I have just been to see a provincial postal authority. It can't find drivers for short runs between sorting depots and pick-up stations, so it is tendering for a driverless electric parcel van without a cab, for public roads: 300 a year. Upkeep will go to local garages, so wear parts must be catalogue items.

**Load.** 1,000 kg, in at least 3.5 m³. Staff load from either kerb, through a clear opening at least 1.8 m long and 1.0 m high, over a floor no higher than 900 mm. Anyone shut in by mistake must be able to get out unaided.

**Size.** The depot bays allow 4.0 m length, 1.6 m width and 2.35 m height. It must turn within an 11 m circle, kerb to kerb. Unladen mass is at most 1,000 kg.

**Duty.** 40 km/h, 7.5 kW continuous drive power and a 76.8 V traction supply. Laden, it must start on a 15 % ramp and cover 80 km on a charge in mild weather. It recharges within 8 hours through a GB/T 20234.2 AC plug, 250 V and 16 A.

**Safety.** On a stop command, a lost command link or a dead 12 V supply, it must brake by itself, laden, from 40 km/h to rest within 25 m, and stay put.

**Sensing.** The driving software is already chosen. It needs five lidars, eight cameras, two radars and ten ultrasonic heads, with a view all round.

**Environment.** Outdoors all year, -30 to 60 °C, sealed to IP55.

Our works is that of a usual special-vehicle builder: fabrication, machining, plastics, woodwork, paint and electrical assembly. Outside suppliers offer castings, forgings, extrusions, composites, springs, gears, mouldings, glass, upholstery and electronics.

---

**What a laden tonne asks for**

I budget 850 kg empty, so the laden van has 1,850 kg, or 4.5 kN a wheel on average. Starting on a 15 % ramp takes 1,850 × 9.81 × 0.148 = 2.7 kN, plus 0.2 kN of rolling resistance. At 40 km/h, rolling and air drag come to about 0.34 kN, or 3.8 kW. The ramp therefore sets the torque, and 7.5 kW is ample for the speed.

**Open sides rule out a shell**

A self-supporting body would be lighter, but both its side walls must open for 1.8 m and can't carry shear. I use a ladder frame with a separate box. The rails are S355 tube, 50 x 100 x 3. Payload, box and battery weigh 13.1 kN; spread over the 2.5 m wheelbase they bend each rail by 2.05 kN m, or 96 MPa, and twice that on a rough road.

The battery hangs under the frame between the axles. In the cargo room it would take 0.18 m³ and raise the centre of gravity. Its lithium iron phosphate cells can't be charged below 0 °C, so the pack is lined with 10 mm of foam and has 2 kW of heating films. The charger feeds these first, and the cells once they are at 10 °C. Outriggers carry box and skirts. The frame is mostly sawn tube and laser-cut plate, welded, which needs only jigs at 300 a year.

**A box that opens on both kerbs**

A sliding door uncovers at most half its side. Even with a 4.0 m van and a 0.6 m nose that is under 1.7 m, which is too short. Each side is therefore one door hung from the roof.

Two 800 N gas struts act 190 mm from the hinge when the door is open: 304 N m, against an estimated 235 N m of door weight. At -30 °C the gas loses a sixth of its force and leaves about 250 N m, too close to an estimate: the door must be weighed and the struts chosen by that. When shut, their line passes 19 mm on the other side of the hinge, so an unbolted door stays shut until pulled. A locking tube on the front strut props the door if the gas is lost. The door reaches 1.27 m beyond the van's side, and staff must leave that room.

The box frame is aluminium tube with foam-cored panels. Seven 40 x 40 x 2.5 bearers carry an 18 mm plywood floor. An inner bearer takes 1.64 kN over 1,172 mm, or 54 MPa. Knee braces stiffen the door corners and leave 2.17 m clear at the sill. 
From inside, a lever on the floor draws both bolts of a door. It springs back, so it must be held while the door is pushed, and one lever for the whole van would be about 1 m from a door. Each door therefore has its own, 0.3 m away. It lies in a 100 x 200 mm aluminium tube, open toward the van's middle, since cargo would bury a bare lever. The tube has luminous paint.

**One geared motor in the rear axle**

On tyres of 300 mm radius the ramp takes 2.9 kN × 0.3 m = 870 N m, and two gearless wheel motors would each have to give half of that. One 110 N m motor gives 1,180 N m through 75/21 × 57/18 = 11.3 to 1, at about 95 % efficiency. That is 3.9 kN, against 2.9 kN needed.

The gears are hobbed from 16MnCr5 and case hardened; their bores and bearing seats are then ground. The layshaft runs in roller bearings and the differential in taper rollers, both set by shims. The case halves are sand cast in A356, since their ribless cones and bosses suit a pattern and only joint faces, seats and holes need machining.

**Holding the axles**

Leaf springs would locate a rigid axle with few parts, but drive torque would wind them up. An A-frame takes it at a ball 835 mm ahead of the axle: 1,180 / 0.835 = 1.4 kN. A Panhard rod holds the axle sideways and a stabiliser bar resists roll. In front, double wishbones sit between two 6 mm bulkheads, and the rear one also carries the steering gear. The knuckles are ductile iron castings.

The wheels travel 70 mm up and 30 down from the height with a quarter of the payload. Both ends have about 74 N/mm at the wheel, so the full load lowers the van by 20 to 30 mm and leaves it clear of its bump stops. At full bump a rear damper pushes with about 14 kN, spring and stop together.

**Steering with nobody at the wheel**

Turning both laden front wheels at rest takes an estimated 290 N m. Over steering arms of 120 mm that is 2.4 kN at the rack with the wheels straight, and about 3.5 kN at full lock, where the inner wheel's lever is shorter. The worm gear motor gives 51 N m on a 17 mm pinion radius, or 3.0 kN continuously, and 5.5 kN at peak. The rack moves 64 mm each way and turns the outer wheel by about 31 degrees.

**Stopping without the 12 V rail**

An electric brake actuator normally makes the pressure. A stability unit backs it up from a second battery. A safety relay is wired straight to both and to the main contactor, so the stop button works without the driving computer. Both brake units also act by themselves after 100 ms without commands.

At 6 MPa a 38 mm piston presses with 6.8 kN. With both pads, 0.38 friction and a 0.10 m radius, each wheel brakes with 520 N m. Four wheels give 6.9 kN, or 3.7 m/s²: 17 m from 40 km/h, and about 21 m with 0.4 s of delay. Motors on the rear calipers then lock them. Holding the laden van on a 15 % ramp takes 2.7 kN × 0.3 m / 2 = 0.40 kN m a wheel, or 5.3 kN on each piston; the calipers' maker must state what the motors give.

**Sensors and covers**

Most cameras and lidars stand on one 6 mm plate at the top of the nose, behind a dark band. The other two cameras sit in rear pods, and the other two lidars hang from the frame's end beams and look out at the bumpers. The computer stands below, reached through a 460 mm square opening from the cargo room.

Nose, bumpers and band are vacuum formed in ASA: metre-wide injection moulds make no sense for 300 a year. Small housings with bosses and undersides that must fit closely are moulded. Skirts are folded aluminium, held by screws, so a scraped one comes off by itself.

**Cables that must move**

Traction cables stay under the floor and hang in a free loop to the axle motor. Brake hoses and wheel leads loop from grommets on the rails, long enough for full lock at full droop. Most other looms run between outriggers and floor bearers.

**Building and repair**

The frame is welded and coated first. Steering, front suspension and the complete rear axle follow, then power units, nose, box, doors, covers and wheels. Floor hatches open on the power and brake units. Half shafts pull out through the hubs, and the motor comes off a closed gear case.

**Check against the brief**

- Payload: on a rough road the rails reach 192 MPa, against a yield of 355, and the floor bearers 108, against about 240. Full bump and fatigue at the welds aren't in these sums and must be worked out; the whole van is to be load tested.
- Cargo room: met, 1.17 x 2.85 x 1.22 m = 4.1 m³.
- Opening and floor: met on both sides, 2.17 x 1.21 m, over a sill at 780 mm.
- Way out: to be tested on both doors, also in the dark, with cargo stacked before the levers' tubes and with small parcels slipped into them. Both tubes open at the front wall, 0.54 m apart, so one heavy parcel can block both. If it can't be shifted from inside, the floor between them must be fenced off.
- Size: met, 3.58 x 1.44 x 2.10 m.
- Turning: 2 × 2.5 / sin 31° = 9.7 m, or about 9.9 m with the tyre's width; to be tested.
- Mass: 850 kg on the budget; to be weighed.
- Speed, power and ramp: met by calculation, at 7.5 kW and 76.8 V.
- Range: 18.4 kWh at about 0.12 kWh/km gives some 150 km at steady speed. Stops will cut that; 80 km is to be tested.
- Charging: inlet met, GB/T 20234.2, 250 V and 16 A. Time: 18.4 / 3.3 = 5.6 hours before losses; met above 0 °C. From -30 °C, warming the 152 kg pack by 40 K takes about 1.9 kWh, or 1.0 hour at 2 kW less 0.15 kW lost. Then 0.3 kW keeps it warm, and 18.4 / 3.0 = 6.1 hours fill it. That is 7.1 hours before losses, which with the slower end of the charge may use up the 0.9 hour left: not shown, to be worked out with the pack's maker and tested in the cold.
- Emergency stop: 21 m calculated; to be tested with each supply cut, and with the command link lost. Staying put is open until the parking motors' force is known.
- Sensors: met in number; the view is to be tested.
- Public roads: approval is open; the postal authority must tell us which rules apply.
- Wear parts: met for tyres, brakes, bearings, dampers, ball joints and suspension bushes; missed for the steering rack's bushes and yoke and the wishbones' sleeves, which we must stock. Will the postal authority accept that for these parts? If not, rack housing and wishbones must be redrawn round catalogue ones.
- Sealing and temperature: to be tested, also a start after a night at -30 °C off the plug, when the heating films get no power, and charging at 60 °C, since the pack's foam keeps heat in too.

If the 12 V rail dies, the van brakes but loses powered steering. That is a miss and can't stay: the second battery must also feed steering motor, chassis controller, computer and sensors until the van stands, and must be sized for it at -30 °C. Steering takes 75 A at peak, computer and sensors 16 A and the stability unit 25 A: 116 A for about 3.4 s, where the second battery's rail now gives 25 A. The battery has to be chosen for that, and a changeover worked out that a short on the dead rail can't pull down.

I accept some other weak spots. At the end of travel the springs reach an estimated 840 MPa in front and 900 at the rear, against about 1,060 for preset silicon-chromium wire, so a spring maker must peen and preset them. The rack bushes have only 0.04 mm of interference, so their seats must be gauged. Laden, the front has only about 135 mm of ground clearance.

The model below doesn't have the second steering supply yet. I won't release it before that is in, and the postal authority has accepted the stocked wear parts or catalogue ones have replaced them.

design.py (build123d, millimetres) builds the pieces and their assembly, and ends with product, the parts list, where each made piece names the folder of its shop programs. Its other words: bodies: what moves as one, the first standing still; joins: how the copies of a body hold; joints: a tree, each at 0 in the pose drawn; flexible: thin and springy; stops: copies that meet at the end of a range; loops: pins that close a linkage; couples: gears, screws, belts and cables; rolls: how it runs on the floor; springs: their two ends; cables: drawn only; order: each copy with the way it comes from, and how far; show: about six seconds of the product at work; set: formed after fitting; along: threaded on before the wire is fixed; bends: pressed aside as the other moves; carries: the load of its use; yearly: how many are made in a year; spec: the ratings, loads, sizes and flows of such a product; drives: what moves each axis; tools: tool points with their payload. Part 1 of 8:

FILE: design.py
"""Cabless electric delivery van: +x is its left, -y is forward, and the origin lies on the road under the front axle."""

import functools
import math
from contextlib import contextmanager

from build123d import *


# ---------------------------------------------------------------- main sizes
WHEELBASE = 2500
WHEEL_X = 572  # half of the track
AXLE_Z = 300
SIDE_X = 660  # outer face of doors and skirts
BUMP, DROOP = 70, 30  # wheel travel from the ride height as drawn, which is that with a quarter of the payload
WALL, BUMPER_WALL = 4, 5  # formed covers
BOND = 0.2  # adhesive between two faces
DRAFT, MOULD_DRAFT, PIN_DRAFT = 3, 1, 0.6  # of formed covers, mouldings and core pins
SHUT_OFF_DRAFT = 4  # of a notch's sides, where the halves of its mould shut on each other
INSIDE_R, ROOT_R = 1.5, 1  # in mouldings: between two walls, and at the root of a boss
EDGE_BREAK, THIN_EDGE_BREAK = 0.3, 0.2  # on both sides of the cut edges that a hand meets; small pieces are tumbled instead
CLEARANCE = {2.9: 3.2, 4: 4.5, 4.2: 4.6, 5: 5.3, 6: 6.6, 8: 9, 10: 11, 12: 13}
PITCH = {4: 0.7, 6: 1, 8: 1.25, 10: 1.5, 12: 1.75, 14: 1.5}
SEAT_FIT, SHRINK_FIT = 0.012, 0.035  # a shaft is so much larger than the ring that is pressed on it, or the wheel that is shrunk on
SLIDING_FIT = 0.02  # a shaft is so much smaller than the keyed hub that is pushed on it by hand
HOUSING_FIT, TIGHT_FIT = 0.02, 0.04  # a seat is so much smaller than the bearing in it: against a shoulder, or held by its fit
WASHER, SEALING_WASHER = (6.4, 12, 1.6), (6, 16, 1.5)  # bore, outside, thickness
CLINCH_D, SMALL_CLINCH_D, RIVET_NUT_HOLE, RIVET_HOLE = 8.7, 6.4, 9, 4.9  # for self-clinching nuts M6 and M5, rivet nuts M6 and blind rivets 4.8
COUNTERSINK_D = 13.6  # for ISO 10642 M6
PILOT = {2.9: 2.3, 4.2: 3.3}  # for tapping screws
COVER_HOLE_D, FLANGED_HEAD = 8, (13.6, 3.3)  # in skirts and rear bumper, under ISO 7380-2 M6

# ---------------------------------------------------------------- nose
# A plan is half an outline from the middle outward; it runs on as a straight side from its last point.
NOSE_Z = (735, 1966)
NOSE_REAR_Y = -39
NOSE_SIDE = (654.5, -120)
NOSE_FOOT_PLAN = [(0, -565), (160, -557), (320, -526), (464, -466), (562, -402), (625, -328), (647, -240), NOSE_SIDE]
NOSE_TOP_PLAN = [(0, -481), (160, -475), (320, -450), (455, -406), (555, -353), (617, -296), (643, -228), NOSE_SIDE]
NOSE_CREASE_Z = 798
NOSE_TUCK = (15, 15, 11, 2, 0, 0, 0, 0)  # under the crease the front panel tucks in by so much
NOSE_VENT_X, NOSE_VENT_Z, NOSE_VENT, NOSE_VENT_FRAME = 400, 1938, (72, 8), (4, 1.5)  # the frame's width and height
RADAR_X, RADAR_Z = 556, 897
RADAR = (92, 78, 20)
RADAR_EARS = [(0, 47), (-36, -47), (36, -47)]
RADAR_LEAD_D, RADAR_WASHER, RADAR_TOE = 8, (4.2, 10, 2), 0.6
RADAR_SAGS = (0.3, 1.7, 1.7)  # the corner falls away so far under each ear; rubber washers make up for it

# ---------------------------------------------------------------- sensor band, from its lower rear edge
BAND_Y, BAND_Z, BAND_TILT, BAND_H = -45, 1942, 2.3, 106  # its back stands 6 clear of box and doors
BAND_SIDE_ANGLE = 4.5
BAND_BEAD = (10, 2)  # along its lower edge: height, thickness
BAND_FOOT_PLAN = [(0, -445), (160, -439), (322, -414), (459, -370), (561, -316), (620, -263), (645, -222), (653, -180)]
BAND_CROWN_PLAN = [(0, -455), (162, -450), (328, -428), (472, -387), (585, -336), (660, -281), (694, -234), (704, -180)]
LID_TOP_PLAN = [(0, -425), (159, -420), (321, -399), (461, -359), (569, -310), (636, -260), (665, -224), (674, -180)]
LID_R, LID_ARC = 46, (16, 72)  # radius of the lid's rim, and its lean at the foot and at the top
LID_SCREWS = [(x, -144) for x in (-450, 0, 450)]
BAND_WINDOW, BAND_WINDOW_H = (126, 88), 54
CAMERA_XS, CAMERA_HOLE_DS = (118, 178), (44, 36)
GRILLE_ANGLE, GRILLE_FIRST, GRILLE_PITCH, GRILLE_SLOTS, GRILLE_SLOT_W = 28, 53, 13.5, 30, 7
GRILLE_SLOT_Z, GRILLE_STEP, GRILLE_STEPS = (13, 94), 13, 5  # the first slots start higher, on a slant
POD_WINDOW_Y, POD_WINDOW_H, POD_WINDOW = -94, 58, (76, 52)
POD_HOLES = [(-160, 66, 32), (-26, 66, 26)]  # y, height, diameter: side camera, side lamp
PANE_T, PANE_GAP = 3, 0.2
CAMERA_PANE = (54, 2)  # behind each camera's hole
MEMBRANE_T, MEMBRANE_LAP = 0.5, 7  # behind the grille
BAND_BACK_T, BAND_BACK_NOTCH = 3, (650, 28)  # the notch passes the nose's top edge

# ---------------------------------------------------------------- front bumper
BUMPER_Z = (252, 726)
BUMPER_SIDE, BUMPER_REAR_Y = (654, -308), -180
BUMPER_PLAN = [(0, -614), (150, -613.2), (310, -597), (450, -551), (556, -486), (620, -418), (646, -362), BUMPER_SIDE]
BUMPER_SWEEP = (1, 1, 1.1, 1.25, 1.25, 1, 0.5, 0)  # each plan point's share of a row's set-back
BUMPER_ROWS = [(180, 19), (290, 19), (328, 29), (392, 0), (565, 0), (640, 7), (726, 55), (800, 98)]  # height, set-back
BUMPER_LIP, BUMPER_LIP_Z = (30, 30, 33, 12, 0, 0, 0, 0), (280, 320)  # the lip juts so far at each plan point, and fades out between these heights
BUMPER_SEAM = [(-200, 604), (-272, 726)]  # y, z
BUMPER_SIDE_SCREW = (-290, 704)
SEAM_GAP = 3
EDGE_Z, EDGE_H, EDGE_T = 269, 26, 15  # contact edge; it leads the plate's screws by 19
EDGE_STAY_X, EDGE_STAY_T, EDGE_STAY_W, EDGE_STAY_GAP = 200, 4, 36, 1  # behind the lip
LAMP_Z = 478
LAMP_OUTLINE = [(336, 60), (514, 137), (618, 137)]  # x, half height
LAMP_THROAT = [(326, 40), (412, 40), (530, 91), (584, 91)]
LAMP_CORNER, LAMP_GAP = 14, 3
HEADLAMP_X, HEADLAMP = 484, (136, 96, 62)
HEADLAMP_HOLES = [(0, 0, 22), (-40, 0, 4.6), (36, -26, 4.6), (36, 26, 4.6)]  # lead, pivot, two aiming screws
HEADLAMP_RISE, HEADLAMP_PIVOT_D, AIMING_SCREW = 4, 12, (4, 25, 16, 9.5)  # the lamp stands so far off its bezel; a knurled screw's thread, length, and head
AIMING_SPRING = {"wire": 1.2, "outer": 9, "active_coils": 4.5, "free_length": 19, "fitted_length": 14}  # 42 N
BEZEL_BACK_Y, BEZEL_WALL, BEZEL_POCKET_X = -430, 2.5, 408
LAMP_Y, LAMP_DRAFT = -510, 0.7  # the depth at which the outlines hold
PLATE, PLATE_Z, PLATE_T, PLATE_WASHER = (620, 165), 474, 1.5, (6.4, 25, 1.5)
PLATE_SCREW_X, PLATE_SCREW_Z, FRONT_PLATE_Y = 145, 541, -614.5
CHIN_Z, CHIN, CHIN_Y = 342, (170, 92), (-612, -562)  # housing of the low lidar
CHIN_LIDAR, CHIN_OPENING = (90, 74, 55), (150, 84)
LIDAR_OPENING, LIDAR_PLATE, LIDAR_SCREW_PITCH = (93, 77), (90, 216, 4), 66
SONAR_D = 20
SONAR_FRONT = (340, 678)  # x, z

# ---------------------------------------------------------------- skirts and rear bumper
SKIRT_T, SKIRT_TOP_Z, SKIRT_REAR_Y = 2, 726, 2877
SKIRT_SILL_Z, SKIRT_TAB_Z, SKIRT_RETURN = 328, 262, 26
SKIRT_SILL_Y, SKIRT_TAB_Y = (535, 1925), (405, 2045)
SKIRT_FLANGE, SKIRT_FLANGE_Y, SKIRT_SCREW_Z = 24, -30, 692
OUTRIGGER_YS = (390, 965, 1540, 2115, 2852)
SKIRT_STAY_YS, SKIRT_STAY_T, SKIRT_STAY_X, SKIRT_STAY_FOOT = OUTRIGGER_YS[1:3], 3, (480, 572), (26, 32)
SKIRT_STAY_SCREW = (SIDE_X - 14, SKIRT_SILL_Z - 14)  # x, z, under the sill
ARCH_YS, ARCH_Z, ARCH_R = (-6, 2512), 347, 322
HATCH_Y, HATCH_Z, HATCH_GAP = (848, 1195), (400, 643), 3
MARKER_YS, MARKER_Z, MARKER = (281, 2262), 678, (84, 34, 16)
MARKER_STEM_D = 12
SONAR_SKIRT = [(-192, 652), (2790, 600)]  # y, z
REAR_BUMPER, REAR_BUMPER_Y, REAR_BUMPER_Z = (1316, 464, 54), 2880, 494
REAR_BUMPER_TAPER, REAR_BUMPER_CORNER, REAR_BUMPER_EDGE = 15, 50, 20
TAIL_LAMP_X, TAIL_LAMP_Z, TAIL_LAMP = 480, 610, (220, 70)
REAR_STAY_X, REAR_STAY_Z, REAR_STAY_T, REAR_STAY_FLANGE, REAR_STAY_SCREW_ZS = 614, (320, 680), 3, (-17, 11), (340, 660)
SONAR_REAR_XS, SONAR_REAR_Z = (-540, -190, 190, 540), 345

# ---------------------------------------------------------------- wheels, from the middle of the tyre outward
TYRE_SECTION = [(178, 63), (194, 66), (200, 73), (232, 80), (262, 75), (285, 60), (297, 36), (300, 0)]  # radius, half width
TYRE_INSIDE = [(178, 51), (200, 61), (232, 71), (260, 65), (282, 40), (287, 0)]
TREAD_GROOVES, GROOVE, SIPES = (-33, -11, 11, 33), (6, 8), 60
WHEEL_OFFSET, WHEEL_BORE, STUD_CIRCLE = 35, 56, 100
RIM_SECTION = [(172, -74), (194, -76), (195, -70), (193, -65.5), (178, -63), (178, -44), (174, -38), (174, 8), (162, 18), (162, 36), (178, 44), (178, 63),
               (193, 65.5), (195, 70), (194, 76), (184, 74), (172, 62), (172, 48), (157, 40), (157, 15), (169, 5), (169, -44), (172, -48)]
SPOKES, SPOKE_W = 16, 7
SPOKE_LINE = [(33, 0), (85, -5), (135, -14), (166, -22), (188, -33)]  # radius, angle
SPOKE_DISH = [(28, 48), (28, 76), (60, 79), (130, 79), (189, 74), (189, 68), (171, 58), (140, 54), (66, 48)]
WHEEL_HUB_R, WHEEL_HUB_T, NUT_POCKET_D = 68, 15, 27

# ---------------------------------------------------------------- cargo box
# A section is width, height, wall and corner radius.
BOX_Y, BOX_Z, BOX_X = (-30, 2872), (700, 2028), 626  # outside of its frame
SILL, BOX_TUBE, POST, BEARER = (40, 80, 3, 1), (40, 40, 2, 1), (40, 40, 4, 1), (40, 40, 2.5, 1)
KNEE = 300  # a brace meets sill and post so far from their corner
BEARERS, FLOOR_Z, FLOOR_T = 7, 760, 18
SERVICE_OPENING, SERVICE_Y, LEDGE, LEDGE_T = (380, 700), 565, 45, 9  # over each tray, so far from the box's middle
SERVICE_SCREWS, GASKET, GASKET_GROOVE = [(s * 215, y) for s in (1, -1) for y in (-300, 0, 300)], (9, 3), (10, 2)
SKIN_T, CORE_T, LINER_T = 1.2, 24, 0.8  # sandwich panels
DOOR_Y, DOOR_Z = (-31, 2875), (733, 2029.2)
DOOR_T = SKIN_T + CORE_T + LINER_T
DOOR_RAIL, DOOR_EDGE = (CORE_T, 20, 2, 1), 3
DOOR_NOTCH_YS, DOOR_NOTCH = (160, 2682), (230, 33)
POD_NOTCH_Y, POD_NOTCH_Z = 2728, 1919
REAR_POD, REAR_POD_Y, REAR_POD_Z = (140, 138, 42), 2802, 1992  # length, height, depth
GUSSET_SCREW_Y, GUSSET_SCREW_PITCH, REAR_POD_SCREW_Z = -46, 62, -52
REAR_POD_CAMERA_Z, POD_CAMERA_D, POD_WALL = -14, 24, 3
POD_RIDGE_R = 40  # under the pod's ridge
GUSSET, GUSSET_T, GUSSET_HOLE_D = (132, 98), 3, 10
SEAL_W, SEAL_H = 12, 11  # free; the door squeezes it to 8
HINGE_X, HINGE_Z, HINGE_Y = 630, 2034, (0, 2700)
HINGE_LEAF, HINGE_KNUCKLE_D, HINGE_PIN_D, HINGE_KNUCKLES, HINGE_RIVETS = (28, 2.5), 9, 4, 45, 15
HINGE_RIVET_OFFSET, HINGE_RIVET_MARGIN = 14, 20  # from the pin, and from the ends
HINGE_END_RIVETS, HINGE_END_PITCH = 4, 38  # so many more at each end, where a strut pushes the door up
DOOR_SWING = 90
STRUT_POST_PIVOT, STRUT_DOOR_PIVOT = (560, 1180), (600, 1844)  # x, z; their line passes 19 inside the hinge, so the struts hold an unbolted door shut
STRUT_PAD, STRUT_PAD_EDGE, DOOR_INSERT = (80, 70, 20), 16, (40, 100)
STRAP, STRAP_PAD, STRAP_Y, STRAP_Z = (25, 290, 1.5), 60, 700, 1090  # by which the open door is pulled down
STRUT_BRACKET_T, STRUT_BRACKET_DEPTH, STRUT_BRACKET_Z, STRUT_BRACKET_SCREWS = 15, 45, (-25, 42), (-16, 30)
STRUT_TUBE, STRUT_ROD_D, STRUT_EYE, STRUT_PIN_D = (22, 38, 468), 10, (20, 10), 10
LOCK_TUBE, LOCK_TUBE_START, LOCK_TUBE_GAP = (24, 27), 80, 3  # bore and outside; from the rod's eye, clear of its pad; short of the cylinder with the door open
STAY, STAY_SPACER, STRUT_GRIP = (22, 3), 11.5, 25
STRIKER_H, STRIKER_SLOT, BOLT_D, BOLT_THROW, BOLT_ENGAGES = 24, (34, 13), 12, 16, 12
FINGER_SLOT, FINGER_SLOT_Y = (50, 16), 84  # beside the latch: the door is pulled over centre by them
LATCH, LATCH_PLATE, RIVET_NUT_HEAD = (110, 32, 31.5), (300, 6), (13, 1.5)
LATCH_SCREW_YS = (-138, -66, 66, 138)  # the inner screws take the cargo's push, and the shut door covers the outer ones
RELEASE_BODY, RELEASE_NECK, RELEASE_PIVOT_Z, RELEASE_PIN_D = (64, 28, 56), (12, 30), 28, 8
RELEASE_GUARD, RELEASE_GUARD_X, RELEASE_GUARD_Y = (100, 200, 4, 5), (272, 496), 46  # a tube round each lever, from its mouth outward; it clears the wall's hatch
RELEASE_DRUM_R, RELEASE_ARM, RELEASE_GRIP, RELEASE_SWING = 22, (150, 12, 14), (20, 80), 50  # a hand pulls with a sixth of the cables' force
WALL_GROMMET_X, WALL_GROMMET_Z, GROMMET_D, LEAD_D = 520, 1930, 20, 4
WALL_OPENING, WALL_OPENING_Z, WALL_RAIL, WALL_SCREW_PITCH = 460, 1060, (20, CORE_T, 2, 1), 160  # gives on the computer and the controllers from inside the box
WALL_HATCH_LAP, WALL_HATCH_T, WALL_GASKET = 36, 3, (9, 2)  # the rivet nuts' heads limit the gasket's squeeze
WALL_TRUNKING, WALL_TRUNKING_Z, ROOF_TRUNKING, ROOF_TRUNKING_Y = (60, 60, 2), (781, 1240), (16, 16, 1.5, 1), (130, 2730)
STOP_BUTTON_X, STOP_BUTTON_Z, STOP_BUTTON_D, STOP_BUTTON_ROOM, FLOOR_HOLE_Y, FLOOR_HOLE_D = -450, 1200, 22.3, 50, 2805, 13
LINER_X, LINER_SHEET, LINER_R, LINER_LOW_Z = (400, 626), 2, 365, 275  # wheel arch liners
LINER_RIVET_YS = (-120, 0, 120)
LINER_FLAT = 150  # half of its top
LINER_SCREW_X, LINER_SCREW_ZS, LINER_TAB_Z = 612, (300, 465), 678  # screws in its upright and in its sloping faces
LINER_ANGLE, LINER_ANGLE_END = (60, 24, 2.5), 15  # between liner and skirt: both legs, thickness, and what stands beyond a screw
BODY_PAD, BODY_BOLT_Y, BOX_FOOT_T, BODY_PAD_T = (130, 86), 22, 12, 8
HATCH_PIN, HATCH_PIN_D, HATCH_SWING, HATCH_CATCH = (646, 866), 5, 99, (40, 18, 14)
HATCH_LEAF_Z, HATCH_LEAF_Y, HATCH_LEAF_T = (402, 607), (858, 930), 1.5
HATCH_NOTCH = (22.5, 6, 24, 4)  # in the charge box: both sides and the floor of its deep end from the pin, and the depth of the rest
CHARGE_BOX_X, CHARGE_BOX_Y, CHARGE_BOX_Z, CHARGE_BOX_WALL = 590, (838, 1205), (399, 610), 2.5
INLET_Y, INLET_Z, INLET_D, INLET_SCREW_PITCH = 1060, 500, 56, 58  # GB/T 20234.2 inlet
SERVICE_POINT_Y, JUMP_SOCKET_Z, KEY_RELEASE_Z = 1160, 450, 545  # beside the inlet, in holes like the stop button's
KEY_HANDLE = (64, 16, 20)  # length, thickness, and its rise over the wall
MAIN_SWITCH_Y, MAIN_SWITCH = 990, (50, 50, 40)  # on the inlet's other side

# ---------------------------------------------------------------- frame
RAIL, CROSS_TUBE, OUTRIGGER = (50, 100, 3, 6), (50, 50, 3, 6), (40, 60, 2.5, 5)
RAIL_X, RAIL_Y, RAIL_Z = 250, (-539, 2861), (520, 620)
CROSS_TUBE_YS = (505, 1275, 1665, 2375)
BEAM_LENGTH, BUMPER_BOSS = 560, (22, 19)
TOWER, TOWER_LENGTH = (60, 60, 5, 10), 900
SKIRT_PLATE, SKIRT_PLATE_Z = (48, 62, 8), 677  # it ends above the charge hatch, and lets its outrigger drain
BODY_MOUNTS = [(390, -1), (1540, 1), (2115, -1), (2852, -1)]  # outrigger, and the side of it that the bolt is on
BULKHEAD_Y, BULKHEAD_T = 110, 6
BULKHEAD_OUTLINE = [(214, 158, 20), (214, 300, 30), (282, 400, 30), (282, 460, 10), (275, 520), (224.7, 520), (224.7, 590, 4), (180, 590, 10), (140, 520, 20)]
BULKHEAD_WINDOW = [(135, 318, 25), (195, 420, 25), (170, 475, 20)]
BULKHEAD_SLOT = (190, 36, 192)  # length, height, z
SHEAR_WEB, WEB_T = ((160, 210), (225, 560)), 3  # x and z of both edges
DAMPER_BRACKET, PANHARD_BRACKET, BRACKET_T = (30, 35, 17), (50, 50, 20), 5  # width, rise over the pin, drop under it
TRAY, TRAY_T, TRAY_FLANGE = 420, 2.5, 18
NOSE_STAND, NOSE_STAND_T, NOSE_STAND_YS = (110, 38), 4, (-320, -130)
HOSE_D, PARKING_LEAD_D, PHASE_D = 6.5, 9, 11  # brake hose; 2 x 2.5 mm2 and the sensor's pair; 35 mm2
HOSE_BRACKET, HOSE_HOLE_D, HOSE_PITCH, CABLE_BRACKET_T = (40, 48), 14, 22, 3
HOSE_BRACKET_YS, HOSE_BRACKET_Z, HOSE_BRACKET_ON_ARM = (-150, 1860), 545, 340  # on each rail, and so far along each axle arm
PHASE_BRACKET, PHASE_HOLE_D, PHASE_Z = (112, 108), 17, 660  # on the last cross tube

# ---------------------------------------------------------------- suspension
LOWER_PIVOT, LOWER_BALL = (190, 182), (500, 190)  # x, z
UPPER_PIVOT, UPPER_BALL = (255, 428), (470, 420)
TIE_BALL = (478, 120, 258)
PIVOT_TUBE, BUSH_D, BUSH_LENGTH, BUSH_FLANGE_T, SLEEVE = 44, 34, 60, 3.8, (24, 12.4)
PIVOT_SHIM, EYE_SHIM = (12.5, 44, 1.5), (12.2, 20, 1.5)  # bore, outside, thickness; they go in last, picked to fill each fork as welded and coated
PIVOT_W, PIVOT_PLAY, BUSH_FIT = 2 * (BULKHEAD_Y - PIVOT_SHIM[2]), 0.2, 0.4
EYE_W = 44  # between the lugs that hold a damper's eye
CROSS_BALL_W = EYE_W - 2 * EYE_SHIM[2]
LOWER_LEG = {"line": [(0, 76), (51, 76), (190, 22), (316, 22)], "t": 8, "r": 18, "side": [(12, 22), (275, 22), (316, 12)]}
LOWER_WEB, LOWER_WEB_DRAIN = [(6, 88, 5), (54, 88), (192, 34), (278, 34, 5)], (110, 20)
UPPER_LEG = {"line": [(0, 78), (122, 78), (186, 22), (221, 22)], "t": 8, "r": 18, "side": [(17, 18), (221, 18)]}
UPPER_WEB, UPPER_WEB_T, UPPER_WEB_WINDOW = [(12.7, 100, 5), (125, 100, 20), (192, 36, 5)], 4, (52, 176, 56)  # the window passes the spring: start, end, half width
BALL_D, BALL_HOUSING_D, BALL_BOSS_H, BALL_SEAT, LUG_T = 24, 35, 24, 25, 18
BALL_HOUSING_Z = (-23, 6)
BALL_TAPER_D, BALL_TAPER, BALL_TAPER_DRAW = 18, 8, 1.5  # a stud's 1:8 taper ends so far short of the lug's face, so that its nut draws it in
EXTERNAL_CIRCLIP_T, EXTERNAL_CIRCLIP_GROOVE, EXTERNAL_CIRCLIP_B, EXTERNAL_CIRCLIP_GAP = 1.5, 33, 3.9, 5.0  # DIN 471 35 x 1.5
EXTERNAL_CIRCLIP_LUG, EXTERNAL_CIRCLIP_WIDE, EXTERNAL_CIRCLIP_HOLE = 5.6, 5.0, 2.5
BALL_HOUSING_FIT = 0.08  # interference in its boss
FRONT_DAMPER_EYES = (415, 182), (340, 585)  # x, z
REAR_DAMPER_X, REAR_DAMPER_Y, REAR_DAMPER_ZS = 420, 2592, (205, 585)
DAMPER_D, DAMPER_TUBES, DAMPER_ROD_D, DAMPER_EYE_D = 44, (277, 220), 14, 36
BUMP_RUBBER = (42, 56)
CROSS_BALL_D, CROSS_SLEEVE_D, CROSS_HOUSING = 26, 16, (36, 16)  # cross-axis ball joints, 14 degrees each way
SPRING_CAP, SPRING_CAP_DROP, SPRING_SPIGOT = (92, 10), 32, (62, 6)
ROAD_SPRING_WIRE = "oil-tempered silicon-chromium wire 54SiCr6, 1900 MPa"
FRONT_SPRING = {"wire": 15, "outer": 94, "active_coils": 7.25, "free_length": 254, "fitted_length": 230}  # 144 N/mm
REAR_SPRING = {"wire": 12.5, "outer": 92, "active_coils": 8.25, "free_length": 266, "fitted_length": 228}  # 60 N/mm
DAMPER_LUG_T, LUG_R = 6, 44
APEX_Y, APEX_Z, APEX_EYE_R = CROSS_TUBE_YS[2], 430, 32  # the rear axle swings and rolls about the apex of its A-frame
ARM, ARM_ANGLE, ARM_START, ARM_OVERHANG = (30, 80, 3, 6), 17, 25, 55
CHEEK_T, CHEEK_H, CHEEK_BEND_Y, CHEEK_LAP = 8, 64, 40, 110
PANHARD_Y, PANHARD_W, PANHARD_EYE = 2340, 26, (60, 54)
STABILISER_D, STABILISER_Y, STABILISER_X, STABILISER_LEVER, STABILISER_BEND_R = 26, 2170, 335, 260, 52
STABILISER_FLAT, STABILISER_HOLE = 45, (10.5, 20)  # length of a flattened end; diameter of its hole, and its distance from the tip
STABILISER_PAD, STABILISER_BUSH, BUSH_LIP, CLAMP_T, CLAMP_PITCH = (50, 110, 20), (40, 44), 3, 4, 80  # a bush's width and height
LINK_LENGTH, LINK_BALL_D, LINK_SEAT, LINK_LUG_T = 150, 20, 18, 10

# ---------------------------------------------------------------- hubs and brakes, along the axle
KNUCKLE_X, KNUCKLE_T = 547, 12  # the face that takes a hub carrier
KNUCKLE_WEB = [(36, 103, 8), (64, 40, 20), (64, -20, 20), (146, -58, 8), (146, -93, 14), (-48, -93, 10), (-97, -68, 12), (-92, -42, 8), (-62, -30, 12), (-62, 30, 12), (-92, 42, 8), (-97, 68, 12), (-36, 103, 8)]
KNUCKLE_STOCK, KNUCKLE_ROOT, CAST_DRAFT, LUG_REACH = 2, 8, 2, 19
KNUCKLE_REACH = 162  # from the axle; 7 inside the rim
KNUCKLE_WAIST = (-48, 52, 20)  # x, y and radius of the hollow in the steering arm's edge, which passes the wishbone at full lock and droop
CARRIER_SPIGOT_D, CARRIER_CIRCLE, CARRIER_FLANGE_T, BRAKE_PLATE_SEAT = 74, 96, 14, 7.5
WHEEL_BEARING = (35, 68, 37)
CARRIER_OUTSIDE = [(36.47, -7), (36.97, -6.5), (36.97, 0), (58, 0), (58, 14), (40, 14), (40, 40.5), (39.5, 41)]  # radius, from the knuckle's face
CARRIER_INSIDE = [(29, -7), (29, -1), (34 - TIGHT_FIT / 2, -1), (34 - TIGHT_FIT / 2, 40.5), (34.5, 41)]
CIRCLIP_GROOVE = (71, 36, 2.65)  # DIN 472 68 x 2.5: diameter, start, width
HUB_OUTSIDE = [(15, -15), (16, -14), (16, -0.5), (17, -0.5), (17.51, 0), (17.51, 36, 2.5), (22.5, 36), (22.5, 44, 3), (62, 44), (62, 54), (28, 54), (28, 71), (27, 72)]
HUB_RELIEF, HUB_THREAD_PITCH = (29.6, -4, 3.5), 1.5  # M32 x 1.5
HUB_BORE_D, HUB_BORE_Z, HUB_FLANGE_Z = 40, 57, (44, 54)
SHAFT_CAP, SHAFT_CLIP_GROOVE = (39.6, 3), (42.5, 60.2, 1.85)  # DIN 472 40 x 1.75: diameter, start, width
HUB_CAP_PROFILE = [(0, 105), (26, 105), (26, 90), (27.4, 90), (28.08, 91), (28.08, 102), (34, 102), (34, 106), (32, 108), (18, 110), (0, 110)]  # it sits in the wheel, and comes off with it
STUD_KNURL_D = 12.5
SHAFT_AF = 22  # hexagon of the half shafts
DISC_PROFILE = [(28.1, 54), (64, 54), (64, 20), (120, 20), (120, 31), (70, 31), (70, 60), (28.1, 60)]
TONE_RING, TONE_TEETH, TONE_SLOT, TONE_GAP = (128, 142, 3), 48, (3.5, 4.5, 10), 1  # bore, outside, start; a slot's depth, width and length
CALIPER_EARS = [(-78, 58), (-78, -58)]  # y, z

# ---------------------------------------------------------------- steering gear, from the middle of the rack
RACK_Y, RACK_D, RACK_HALF, RACK_TRAVEL = 152, 24, 185, 64
STEER_MODULE, STEER_TEETH, RACK_PITCH_LINE, RACK_GAPS = 2, 17, 10, 27
RACK_HOUSING_H, RACK_HOUSING_Y, RACK_BOSS = 72, (-36, 22), (108, 66)
RACK_BUSH, RACK_SPIGOT = (30, 25), (42, 24)
RACK_BUSH_PLAY, RACK_BUSH_RELIEF = 0.06, 0.8  # the bore is drawn out toward the teeth: they never touch it, and the yoke can press them into mesh
YOKE_D, YOKE_Y, YOKE_BORE, YOKE_PLUG, YOKE_THREAD = 22.4, (-21, -6), 22.5, (24, 12), 16.5
YOKE_SPRING, YOKE_SQUEEZE, YOKE_KEY_HOLE = (10.2, 20, 0.8, 1.35), 0.25, 20  # DIN 2093 B: bore, outside, thickness, free height; 500 N as set
RACK_BOLTS, STEER_MOTOR_BOLTS = (170, 44), (88, 48)
PINION_BORES = [(47 - HOUSING_FIT, 20), (40, -18), (35 - HOUSING_FIT, -28), (26, -28.3)]  # diameter, floor
STEER_JOURNAL_RS = [(17 + SEAT_FIT) / 2, (20 + SEAT_FIT) / 2, 8.98]  # in both bearings, and sliding in the worm wheel
STEER_PINION_PROFILE = [(8, -28), (STEER_JOURNAL_RS[0], -27.5), (STEER_JOURNAL_RS[0], -18), (11, -18), (11, -13), (19, -13), (19, 13), (12, 13), (12, 20),
                        (STEER_JOURNAL_RS[1], 20), (STEER_JOURNAL_RS[1], 34), (STEER_JOURNAL_RS[2], 35), (STEER_JOURNAL_RS[2], 53.5), (8.5, 54)]
STEER_PINION_FLATS = (14, 37)  # across, from
INNER_JOINT_D, INNER_JOINT_REACH, TIE_ROD_D, TIE_END_SHANK = 34, 28, 14, (33, 75)
BELLOWS_RS, BELLOWS_FOLDS, BELLOWS_WALL, BELLOWS_CUFF = (22, 31), 9, 1.5, 9
WORM_CASE_H, WORM_RATIO = 54, 20

# ---------------------------------------------------------------- rear drive, along the axle from the case's joint
HELIX, BACKLASH = 15, 0.2
FIRST_STAGE = {"module": 2, "pinion": 21, "wheel": 75, "pinion_span": (-54, -26), "wheel_span": (-52, -28)}
FINAL_STAGE = {"module": 3, "pinion": 18, "wheel": 57, "pinion_span": (-26, 8), "wheel_span": (-24, 6)}
CASE_RADII, CASE_WALL, CASE_DEPTH, CASE_FACE, CASE_FLANGE, CASE_STOCK, CASE_PRINT = (108, 84), 10, 62, 90, (21, 12), 2.5, 20  # the risers feed the flange through the wall
AXLE_BOSS_R, LAY_BOSS, MOTOR_BOSS_R = 68, (37, 88), 76
CASE_CONE = (102, 66, 15)  # it leads the axle's bending from the boss into the rim: radius at its foot and at its top, height
TAPER_BEARING, TAPER_SEAT, AXLE_SEAL = (40, 80, 19.75, 16), 79, (32, 47, 7)
LAY_BEARING, LAY_SEAT = (25, 52, 15), 78
AXLE_FLANGE_D, AXLE_FLANGE_T, AXLE_CIRCLE, AXLE_TUBE = 130, 10, 104, (60, 5)
BRAKE_PLATE_T, BRAKE_PLATE_SOCKET, AXLE_TUBE_HOLE = 20, 6.5, AXLE_TUBE[0] + 0.4  # the tube stands so deep in the plate, and is welded to it outside and inside
AXLE_PILOT, AXLE_PILOT_SEAT = (70, 3), 3.5  # the flange's spigot, and the depth of its seat in the case
MOTOR_D, MOTOR_LENGTH, MOTOR_SPIGOT_D, MOTOR_CIRCLE, MOTOR_SHAFT_D = 180, 225, 70, 110, 22
MOTOR_FLANGE_T, MOTOR_NECK = 10, (84, 44)  # the neck leaves room for bolts and spanner, so the motor comes off a closed case
MOTOR_RECESS, DOWEL_SLOT = (133, 71), 1
CASE_PLUGS, CASE_PLUG_PITCHES = [(104, -72, 16), (230, -20, 16), (150, 52, 10)], (1.5, 1.5, 1)  # drain, filler at the oil's level, breather
CONE_SHIM, LAY_SHIM, LARGE_WASHER = (40, 50, 1), (25, 35, 0.5), (8.4, 24, 2)  # the shims are picked to set the bearings
RING_BORE, RING_CIRCLE, RING_BOLTS = 90, 118, 6
LAY_SEAT_D, LAY_HUB_D, LAY_KEY, MOTOR_KEY = 30, 50, (8, 7, 25, 4), (6, 6, 25, 3.5)  # key: width, height, length, depth in the shaft
LAY_SPACER = (30, 42, 2.5)  # DIN 988: it keeps the hub off the bearing's outer ring
HALF_SHAFT_X, HALF_SHAFT_FLOAT = (52.5, 603.5), 0.5  # at each end

# ---------------------------------------------------------------- electrics
PACK, PACK_Y, PACK_TOP = (760, 1090, 215), 1015, 498
PACK_SOCKETS, PACK_SOCKET_DROP = [(-145, 32), (145, 32), (-178, 22)], 110  # x and diameter: plus, minus, signals
PACK_BEARER, PACK_BOLT_XS = (680, 70, 10), (-310, -210, 210, 310)
FRONT_TRAY_Y, REAR_TRAY_Y = (480, 1300), (1640, 2400)
TRAY_WINDOWS = {"front": [(-100, 900, 120, 110)], "rear": [(s * 158, 1922, 66, 50) for s in (1, -1)]}  # x, y, width, length
TRAY_NOTCH, EARTH_STUDS, EDGE_GROMMET = (22, 62), [(-25, 1903), (25, 1922), (-25, 1941)], (5, 1.5)  # a grommet's lip and wall
FOOT_T, FOOT_REACH, SOCKET_H = 6, 14, 14
# A unit is its size and its middle; its feet stand out at both sides.
UNITS = {"Brake actuator": ((110, 230, 90), (100, 680)), "Stability unit": ((110, 100, 84), (100, 885)), "Auxiliary battery": ((197, 128, 170), (0, 1130)),
         "Backup battery": ((65, 151, 94), (-110, 755)), "Safety relay": ((100, 80, 50), (-110, 600)),
         "Charger": ((300, 180, 76), (0, 1795)), "Distribution box": ((300, 130, 70), (0, 2025)), "Inverter": ((300, 170, 74), (0, 2245)),
         "Driving computer": ((300, 200, 76), (-40, -290)), "Navigation unit": ((150, 70, 34), (-40, -125))}
# The sockets on top of a unit, from its middle: x, y and diameter.
SOCKETS = {"Brake actuator": [(-24, 100, 14), (24, 100, 14), (-30, -100, 20), (30, -100, 16), (0, -100, 12)],
           "Stability unit": [(x, -34, 14) for x in (-24, 24)] + [(x, 34, 12) for x in (-42, -26, 26, 42)] + [(x, 0, 14) for x in (-40, -24, -8, 8, 24, 40)] + [(x, -34, 14) for x in (-44, 44)],
           "Auxiliary battery": [(x, -40, 18) for x in (-75, -45, -15, 15, 45, 75)] + [(x, 40, 18) for x in (-75, -45, -15, 15, 45, 75)] + [(x, 0, 18) for x in (60, 85)],
           "Backup battery": [(-12, y, 16) for y in (-55, 20, 55)] + [(16, y, 16) for y in (20, 55)],
           "Safety relay": [(x, y, 12) for y in (-22, 22) for x in (-36, -12, 12, 36)][:7],
           "Charger": [(120, -60, 20), (-120, 60, 20), (-75, -60, 20), (-120, -60, 16), (-45, -60, 20), (60, 60, 12)],
           "Distribution box": [(x, y, 24) for y in (-25, 35) for x in (-30, 30)] + [(-120, -25, 20), (-90, 35, 16), (-120, 35, 16)],
           "Inverter": [(-30, -50, 24), (30, -50, 24), (-136, 50, 24), (-110, 50, 24), (-84, 50, 24), (-60, 50, 16), (-105, -50, 16), (100, -50, 12)],
           "Driving computer": [(16 * k - 136, 84, 11) for k in range(18)] + [(-136, -86, 11)],
           "Navigation unit": [(0, 0, 12), (50, 0, 10), (-50, 0, 10)]}
BOARD, BOARD_T, BOARD_CORNER, BOARD_SCREWS = (120, 90), 1.6, 3, (110, 80)
CONTROLLER, CONTROLLER_WALL, CONTROLLER_LID_T, BOARD_Y, BOARD_Z = (152, 134, 36), 2.5, 2, 17, 11  # the board's plug lies inside the case
CONTROLLER_POSTS, CONTROLLER_FEET, CONTROLLER_FOOT, CONTROLLER_FOOT_T = (143, 100), 172, (23, 24), 3
POST_HOLLOW_D, POST_WEB_Z = 4, (23, 25)  # the lid's posts are cored from both ends
CONTROLLER_GASKET, CONTROLLER_GASKET_GAP = (8, 2), 1.4  # width and free thickness; the lid squeezes it to the gap
GLAND_Y, GLAND_D, GLAND_HOLE, TRUNK_D = -46, 20, 20.2, 12
PLUG_PEGS, PLUG_PEG_D = (18.9, -37.9), 3  # Molex 5569, 20 ways
CONTROLLER_XYS, HORN_XY = [(-105, -345), (105, -345)], (430, -200)  # chassis and body
JUNCTION, JUNCTION_Y, JUNCTION_FEET, JUNCTION_PITCH = (100, 56, 34), -195, 120, 8

# ---------------------------------------------------------------- nose frame
UPRIGHT = (30, 30, 2, 1)
UPRIGHTS = [(s * x, y) for s in (1, -1) for x, y in ((250, -400), (250, -70), (560, -70))]
DECK_Z, DECK_T, CARRIER_Z, CARRIER_T, NOSE_FRAME_REAR_Y = 728, 3, 1954, 6, -46
DECK_WINDOWS, SHELF_WINDOW, WINDOW_R = [(0, -110, 410, 70)], (150, -110, 110, 70), 20
CARRIER_WINDOWS = [(s * 510, -147, 50, 175) for s in (1, -1)] + [(0, -290, 410, 70)]
SHELF_Z, SHELF_T, SHELF_FLANGE = 1100, 3, 30
NOSE_BRACKET, NOSE_BRACKET_ZS, DRIVER_HOLE_D = (70, 3), (860, 1350, 1840), 12
BUMPER_TAB = (30, 60, 3)
MAST_TIE, MAST_TIE_X, MAST_TIE_ZS, MAST_PAD, MAST_HOLE_D = (76, 40, 20), 583, (1450, 1910), (9, 30, 4), 11  # between the outer uprights and the box's posts
AERIAL, AERIAL_STALK, AERIAL_XYS = (90, 24), (22, 90), [(s * 350, -250) for s in (1, -1)]
LID_POST_D = 16
SENSOR_Z = 2014  # the cameras' axes
CAMERA, CAMERA_LENS, CAMERA_SCREWS = (32, 30), (24, 34), (42, 58)
MAIN_LIDAR, SIDE_LIDAR = (116, 90, 88), (76, 70, 78)
MAIN_LIDAR_Y, SIDE_LIDAR_X, SIDE_CAMERA_X = -468, 646, 634


# ================================================================ shared shapes
X, Y, Z = Vector(1, 0, 0), Vector(0, 1, 0), Vector(0, 0, 1)
SIDES = (1, -1)  # left, right
ON_BASE = (Align.CENTER, Align.CENTER, Align.MIN)
UNDER_TOP = (Align.CENTER, Align.CENTER, Align.MAX)
FAR = 4000


def tan(degrees):
    return math.tan(math.radians(degrees))


def polar(r, degrees):
    return (r * math.cos(math.radians(degrees)), r * math.sin(math.radians(degrees)))


def circle_of(d, count=4, start=45):
    return [polar(d / 2, start + 360 * k / count) for k in range(count)]


def corners(a, b):
    return [(s * a / 2, t * b / 2) for s in SIDES for t in SIDES]


def middle(span):
    return (span[0] + span[1]) / 2


def extent(span):
    return span[1] - span[0]


def seat(origin, z_dir=Z, x_dir=None):
    """A place with its z, and if given its x, along those directions."""
    z_dir = Vector(z_dir).normalized()
    x_dir = Vector(x_dir) if x_dir else (Y if abs(z_dir.X) > 0.9 else X)
    return Location(Plane(Vector(origin), x_dir - z_dir * x_dir.dot(z_dir), z_dir))


def outline(points, plane=Plane.XY, radius=0):
    """A polygon on a plane. A point's third number, or else radius, rounds its corner."""
    if sum(a[0] * b[1] - b[0] * a[1] for a, b in zip(points, points[1:] + points[:1])) < 0:
        points = points[::-1]
    with BuildSketch(plane) as sketch:
        Polygon(*[p[:2] for p in points], align=None)
        for p in points:
            if r := p[2] if len(p) > 2 else radius:
                fillet(sketch.vertices().sort_by_distance((p[0], p[1], 0))[0], r)
    return sketch.sketch


def half_section(points):
    """A profile of radius and height, to be revolved about z."""
    return outline(points, Plane.XZ)


def rounded_face(size, r):
    x, y = size[0] / 2, size[1] / 2
    return outline([(x, y), (-x, y), (-x, -y), (x, -y)], radius=r).face()


def both_ways(half):
    """A whole outline from its upper half."""
    return half + [(p[0], -p[1], *p[2:]) for p in half[::-1] if p[1]]


def strip(line, t, r, plane=Plane.XY):
    """The section of a bent sheet: t thick to the left of a line, with bends of inner radius r."""
    points = [Vector(*p) for p in line]
    ways = [(b - a).normalized() for a, b in zip(points, points[1:])]
    near, far = [], []
    for p, before, after in zip(points, ways[:1] + ways, ways + ways[-1:]):
        turn = before.cross(after).Z
        q = p + Z.cross(before + after) * (t / (1 + before.dot(after)))
        radii = (0, 0) if abs(turn) < 1e-6 else (r + t, r) if turn > 0 else (r, r + t)
        near.append((p.X, p.Y, radii[0]))
        far.append((q.X, q.Y, radii[1]))
    return outline(near + far[::-1], plane)


def block(xs, ys, zs):
    """A box between those limits."""
    return Solid.make_box(abs(extent(xs)), abs(extent(ys)), abs(extent(zs)), Plane((min(xs), min(ys), min(zs))))


def rod(d, start, end):
    """A cylinder between two points."""
    way = Vector(end) - Vector(start)
    return Solid.make_cylinder(d / 2, way.length, Plane(start, z_dir=way))


def bores(d, points, span=(-FAR, FAR)):
    """Cylinders along z at those points."""
    return [rod(d, (x, y, span[0]), (x, y, span[1])) for x, y in points]


def tapped(d, points, top, depth):
    """Blind threads that run down from top, each with its pilot three pitches deeper."""
    return bores(d, points, (top, top - depth)) + bores(d - PITCH[d], points, (top, top - depth - 3 * PITCH[d]))


def other_hand(part):
    with BuildPart() as mirrored:
        add(mirror(part, Plane.YZ, mode=Mode.PRIVATE))
    return mirrored.part


def tube(section, length, holes=()):
    """A sawn length of box section (width, height, wall, corner) along z. A hole is its diameter, start and end."""
    w, h, wall, corner = section
    with BuildPart() as piece:
        with BuildSketch():
            RectangleRounded(w, h, corner)
            if corner > wall:
                RectangleRounded(w - 2 * wall, h - 2 * wall, corner - wall, mode=Mode.SUBTRACT)
            else:
                Rectangle(w - 2 * wall, h - 2 * wall, mode=Mode.SUBTRACT)
        extrude(amount=length)
        for hole in holes:
            add(rod(*hole), mode=Mode.SUBTRACT)
    return piece.part


def plate(size, t, holes=(), corner=3):
    """A flat rectangle on z = 0. A hole is x, y and its diameter."""
    with BuildPart() as piece:
        with BuildSketch():
            RectangleRounded(*size, corner) if corner else Rectangle(*size)
            for x, y, d in holes:
                with Locations((x, y)):
                    Circle(d / 2, mode=Mode.SUBTRACT)
        extrude(amount=t)
    return piece.part


def drafted(size, corner, span, inset=0.0):
    """A rounded rectangle that narrows by the mould's draft on its way from one height to the other."""
    with BuildPart() as piece:
        with BuildSketch(Plane.XY.offset(span[0])):
            RectangleRounded(size[0] - 2 * inset, size[1] - 2 * inset, corner - inset)
        extrude(amount=extent(span), taper=MOULD_DRAFT)
    return piece.part


def creases(part, inside):
    """The edges at which two faces meet at an angle: in inside corners, or on outside ones."""
    beside, found = {}, ShapeList()
    for face in part.faces():
        for edge in face.edges():
            beside.setdefault(edge, []).append(face)
    for edge, faces in beside.items():
        first, second = (faces[k].normal_at(edge @ 0.5) for k in (0, -1))
        if first.get_angle(second) > 20 and part.is_inside(edge @ 0.5 + (first - second) * 0.05) == inside:
            found.append(edge)
    return found


def broken(panel, t, size):
    """A panel of sheet t thick with its cut edges broken; screws, grommets and lamps cover those of its round holes."""
    with BuildPart() as piece:
        add(panel)
        if size:
            chamfer([edge for edge in creases(piece.part, inside=False) if not edge.is_closed and abs(edge.length - t) > 0.01], size)
    return piece.part


def boss(d, at, span):
    """A moulded boss, d across at its tip, where its span begins."""
    return Solid.make_cone(d / 2, d / 2 + abs(extent(span)) * tan(MOULD_DRAFT), abs(extent(span)), Plane((*at, span[0]), z_dir=Z * extent(span)))


def cored(d, at, span):
    """A hole left by a core pin, d across where its span begins and narrowing from there."""
    return Solid.make_cone(d / 2, d / 2 - abs(extent(span)) * tan(PIN_DRAFT), abs(extent(span)), Plane((*at, span[0]), z_dir=Z * extent(span)))


def turned(profile):
    with BuildPart() as piece:
        revolve(half_section(profile), Axis.Z)
    return piece.part


def ring(bore, outside, length, chamfer=0.0):
    r, big = bore / 2, outside / 2
    if not chamfer:
        return turned([(r, 0), (big, 0), (big, length), (r, length)])
    return turned([(r, 0), (big - chamfer, 0), (big, chamfer), (big, length - chamfer), (big - chamfer, length), (r, length)])


# ---------------------------------------------------------------- bowed covers
def plan_curve(plan, z, side_angle=DRAFT):
    points = [(-x, y, z) for x, y in plan[:0:-1]] + [(x, y, z) for x, y in plan]
    return Edge.make_spline(points, [Vector(tan(side_angle), way, 0).normalized() for way in (-1, 1)], scale=False)


def bow(points, side_angle, rear_y):
    """The edges of one section: a side, the bowed front through the points, and the other side."""
    step = sum((b - a).length for a, b in zip(points, points[1:])) / (len(points) - 1)
    ways = [Vector(tan(side_angle), way, 0).normalized() * step for way in (-1, 1)]
    front = Edge.make_spline(points, ways, parameters=list(range(len(points))), scale=False)
    first, last = points[0], points[-1]
    rear_x = last.X + (rear_y - last.Y) * tan(side_angle)
    return [Edge.make_line((-rear_x, rear_y, last.Z), first), front, Edge.make_line(last, (rear_x, rear_y, last.Z))]


def stations(plan, z, side_angle, count):
    """Evenly spaced points of a plan, each with its inward direction."""
    curve = plan_curve(plan, z, side_angle)
    return [(curve.position_at(k / count), Z.cross(curve.tangent_at(k / count))) for k in range(count + 1)]

def bows(grid, inset, side_angle, rear_y):
    """One section for each row of stations, so far inside the skin that they describe."""
    for i, row in enumerate(grid):
        around = zip(row, grid[max(i - 1, 0)], grid[min(i + 1, len(grid) - 1)])
        yield bow([p + inward * inset * math.hypot(1, (high - low).dot(inward) / (high.Z - low.Z)) for (p, inward), (low, _), (high, _) in around], side_angle, rear_y)


def closed(edges):
    return Wire([*edges, Edge.make_line(edges[-1] @ 1, edges[0] @ 0)])


def bowed_body(grid, inset, rear_y, side_angle=DRAFT):
    """All that lies deeper than inset behind a skin."""
    return Solid.make_loft([closed(edges) for edges in bows(grid, inset, side_angle, rear_y)], len(grid) < 4)


def bowed_wall(grid, outer, inner, rear_y, side_angle=DRAFT):
    """The layer between two depths behind a skin."""
    pairs = zip(bows(grid, outer, side_angle, rear_y), bows(grid, inner, side_angle, rear_y))
    return Solid.make_loft([Wire([*a, Edge.make_line(a[-1] @ 1, b[-1] @ 1), *b[::-1], Edge.make_line(b[0] @ 0, a[0] @ 0)]) for a, b in pairs], len(grid) < 4)


def between(low, high, share):
    return [(a[0] + (b[0] - a[0]) * share, a[1] + (b[1] - a[1]) * share) for a, b in zip(low, high)]


def on_skin(plan_at, x, z):
    """The place on a bowed cover at x and z, with its z pointing out and its y up."""
    def point(height):
        curve, u = plan_curve(plan_at(height), height), 0.5
        for _ in range(6):
            u += (x - curve.position_at(u).X) / curve.tangent_at(u).X / curve.length
        return curve.position_at(u), curve.tangent_at(u)
    (p, along), (above, _), (below, _) = point(z), point(z + 2), point(z - 2)
    return seat(p, along.cross(above - below), along)


def nose_plan(z):
    if z < NOSE_CREASE_Z:
        share = (NOSE_CREASE_Z - z) / (NOSE_CREASE_Z - NOSE_Z[0])
        return [(x, y + tuck * share) for (x, y), tuck in zip(NOSE_FOOT_PLAN, NOSE_TUCK)]
    return between(NOSE_FOOT_PLAN, NOSE_TOP_PLAN, (z - NOSE_CREASE_Z) / (NOSE_Z[1] - NOSE_CREASE_Z))


def bumper_plan(z, blend=16):
    """The rows' set-back and the lip, with their creases rounded over the blend."""
    def straight(height):
        (z0, a), (z1, b) = next((pair for pair in zip(BUMPER_ROWS, BUMPER_ROWS[1:]) if height <= pair[1][0]), BUMPER_ROWS[-2:])
        return a + (b - a) * (height - z0) / (z1 - z0)

    def lip(height):
        return min(max((BUMPER_LIP_Z[1] - height) / extent(BUMPER_LIP_Z), 0), 1)
    weights = {k: 9 - abs(k) for k in range(-8, 9)}
    back, jut = (sum(w * shape(z + blend * k / 8) for k, w in weights.items()) / sum(weights.values()) for shape in (straight, lip))
    return [(x, y + back * share - jut * reach) for (x, y), share, reach in zip(BUMPER_PLAN, BUMPER_SWEEP, BUMPER_LIP)]


@functools.cache
def nose_skin():
    return [stations(nose_plan(z), z, DRAFT, 48) for z in (NOSE_Z[0] - 80, NOSE_CREASE_Z, NOSE_Z[1] + 80)]


@functools.cache
def bumper_skin():
    heights = {*range(BUMPER_ROWS[0][0], BUMPER_ROWS[-1][0] + 1, 20), *range(BUMPER_LIP_Z[0] - 10, BUMPER_LIP_Z[1] + 11, 10)}
    return [stations(bumper_plan(z), z, DRAFT, 36) for z in sorted(heights)]


@functools.cache
def band_skin():
    return [stations(band_plan(h), h, BAND_SIDE_ANGLE, 72) for h in (-25, BAND_H + 25)]


def nose_inside(z, gap, rear_y):
    """A flat outline on z = 0 that keeps a gap to the nose's inside at that height."""
    return Face(closed(bow([p + inward * (WALL + gap) for p, inward in stations(nose_plan(z), 0, DRAFT, 48)], DRAFT, rear_y)))


BAND_AT = Pos(0, BAND_Y, BAND_Z) * Rot(-BAND_TILT, 0, 0)
RADAR_SEATS = [on_skin(nose_plan, s * RADAR_X, RADAR_Z) for s in SIDES]
RADAR_ATS = [at * Rot(0, s * RADAR_TOE, 0) for s, at in zip(SIDES, RADAR_SEATS)]
SONAR_FRONT_ATS = [on_skin(bumper_plan, s * SONAR_FRONT[0], SONAR_FRONT[1]) for s in SIDES]


def band_plan(h):
    return between(BAND_FOOT_PLAN, BAND_CROWN_PLAN, h / BAND_H)


def pod_face(s, y, h):
    """The place on the band's flat side at y and height h."""
    x = band_plan(h)[-1][0] + (y - BAND_FOOT_PLAN[-1][1]) * tan(BAND_SIDE_ANGLE)
    flare = (BAND_CROWN_PLAN[-1][0] - BAND_FOOT_PLAN[-1][0]) / BAND_H
    return seat((s * x, y, h), (s, -tan(BAND_SIDE_ANGLE), -flare), (tan(BAND_SIDE_ANGLE), s, 0))


def side_face(s, start, y, z):
    """The place on a cover's straight side, which begins at start, at y and z."""
    return seat((s * (start[0] + (y - start[1]) * tan(DRAFT)), y, z), (s, -tan(DRAFT), 0), (tan(DRAFT), s, 0))


def grille_slots():
    """Each slot's place across the grille, its lower end and its upper end."""
    return [(GRILLE_FIRST + k * GRILLE_PITCH, GRILLE_SLOT_Z[0] + max(GRILLE_STEPS - k, 0) * GRILLE_STEP, GRILLE_SLOT_Z[1]) for k in range(GRILLE_SLOTS)]


def bumper_trim():
    """What is cut off each side of the bumper, seen from the left: the wheel arch and all behind the seam."""
    (y0, z0), (y1, z1) = BUMPER_SEAM
    lean = (y1 - y0) / (z1 - z0)
    with BuildSketch(Plane.YZ) as sketch:
        with Locations((ARCH_YS[0], ARCH_Z)):
            Circle(ARCH_R)
            Rectangle(2 * ARCH_R, ARCH_Z, align=(Align.CENTER, Align.MAX))
        add(outline([(y0 - 20 * lean - SEAM_GAP, z0 - 20), (y1 + 40 * lean - SEAM_GAP, z1 + 40), (0, z1 + 40), (0, z0 - 20)]))
    return sketch.sketch


# ================================================================ nose and sensor band
def make_nose_shell():
    with BuildPart() as shell:
        add(bowed_wall(nose_skin(), 0, WALL, NOSE_REAR_Y))
        add(block((-FAR, FAR), (-FAR, FAR), NOSE_Z), mode=Mode.INTERSECT)
        with BuildSketch(Plane.XZ):
            with Locations((NOSE_VENT_X, NOSE_VENT_Z)):
                SlotOverall(*NOSE_VENT)
        extrude(amount=FAR, mode=Mode.SUBTRACT)
        for at in RADAR_SEATS:
            with Locations(at):
                Cylinder(RADAR_LEAD_D / 2, 30, mode=Mode.SUBTRACT)
                with Locations(*RADAR_EARS):
                    Cylinder(CLEARANCE[4] / 2, 30, mode=Mode.SUBTRACT)
    return shell.part


def make_nose_vent():  # its frame lies on the nose; a membrane closes its throat
    def prism(grow):
        with BuildSketch(Plane.XZ) as sketch:
            with Locations((NOSE_VENT_X, NOSE_VENT_Z)):
                SlotOverall(*[v + 2 * grow for v in NOSE_VENT])
        return extrude(sketch.sketch, amount=FAR, mode=Mode.PRIVATE)
    width, high = NOSE_VENT_FRAME
    with BuildPart() as vent:
        add(prism(width) & bowed_wall(nose_skin(), -high, -BOND / 2, NOSE_REAR_Y))
        add(prism(-BOND) & bowed_wall(nose_skin(), -high / 2, WALL, NOSE_REAR_Y))
        add(prism(-1.2) & bowed_wall(nose_skin(), -2 * high, WALL - 1, NOSE_REAR_Y), mode=Mode.SUBTRACT)
    return vent.part


def make_sensor_band():
    with BuildPart() as band:
        add(bowed_wall(band_skin(), 0, WALL, 0, BAND_SIDE_ANGLE))
        add(block((-FAR, FAR), (-FAR, FAR), (0, BAND_H)), mode=Mode.INTERSECT)
        with BuildSketch(Plane.XZ):
            with Locations((0, BAND_WINDOW_H)):
                RectangleRounded(*BAND_WINDOW, 5)
            for x, d in zip(CAMERA_XS, CAMERA_HOLE_DS):
                with Locations((x, BAND_WINDOW_H), (-x, BAND_WINDOW_H)):
                    Circle(d / 2)
        extrude(amount=FAR, mode=Mode.SUBTRACT)
        for s in SIDES:
            with BuildSketch(Plane(Rot(0, 0, s * GRILLE_ANGLE) * Plane.XZ.location)):
                for across, low, high in grille_slots():
                    with Locations((s * across, (low + high) / 2)):
                        SlotOverall(high - low, GRILLE_SLOT_W, rotation=90)
            extrude(amount=FAR, mode=Mode.SUBTRACT)
            with BuildSketch(Plane(pod_face(s, POD_WINDOW_Y, POD_WINDOW_H))):
                RectangleRounded(*POD_WINDOW, 5)
            extrude(amount=15, both=True, mode=Mode.SUBTRACT)
            for y, h, d in POD_HOLES:
                with Locations(pod_face(s, y, h)):
                    Cylinder(d / 2, 30, mode=Mode.SUBTRACT)
    return band.part


def make_band_bead():
    high, thick = BAND_BEAD
    with BuildPart() as bead:
        add(bowed_wall(band_skin(), -thick - BOND / 2, -BOND / 2, 0, BAND_SIDE_ANGLE))
        add(block((-FAR, FAR), (-FAR, FAR), (0, high)), mode=Mode.INTERSECT)
    return bead.part


def lid_body(inset, rear_y=30):
    """The lid's rim is an arc that rises from the band's crown to a flat top."""
    (foot_run, foot_rise), (top_run, _) = polar(1, LID_ARC[0]), polar(1, LID_ARC[1])
    sections = []
    for k in range(-1, 6):
        run, rise = polar(1, LID_ARC[0] + extent(LID_ARC) * k / 5)
        plan = between(BAND_CROWN_PLAN, LID_TOP_PLAN, (foot_run - run) / (foot_run - top_run))
        row = stations(plan, LID_R * (rise - foot_rise) - inset * rise, BAND_SIDE_ANGLE, 72)
        sections.append(closed(bow([p + inward * inset * run for p, inward in row], BAND_SIDE_ANGLE, rear_y + inset)))
    return Solid.make_loft(sections)


def make_band_lid():
    with BuildPart() as lid:
        add(lid_body(0) & block((-FAR, FAR), (-FAR, 0), (0, FAR)))
        add(lid_body(WALL), mode=Mode.SUBTRACT)
        add(bores(CLEARANCE[6], LID_SCREWS), mode=Mode.SUBTRACT)
    return lid.part


def make_band_window():
    return plate([v - 2 * PANE_GAP for v in BAND_WINDOW], PANE_T, corner=5 - PANE_GAP)


def make_pod_window():  # one of the two panes, from the window's middle
    with BuildPart() as pane:
        add(plate([v - 2 * PANE_GAP for v in POD_WINDOW], PANE_T, corner=5 - PANE_GAP))
        split(bisect_by=Plane.YZ.offset(BOND / 4))
    return pane.part


def make_camera_pane():
    with BuildPart() as pane:
        Cylinder(CAMERA_PANE[0] / 2, CAMERA_PANE[1], align=ON_BASE)
    return pane.part
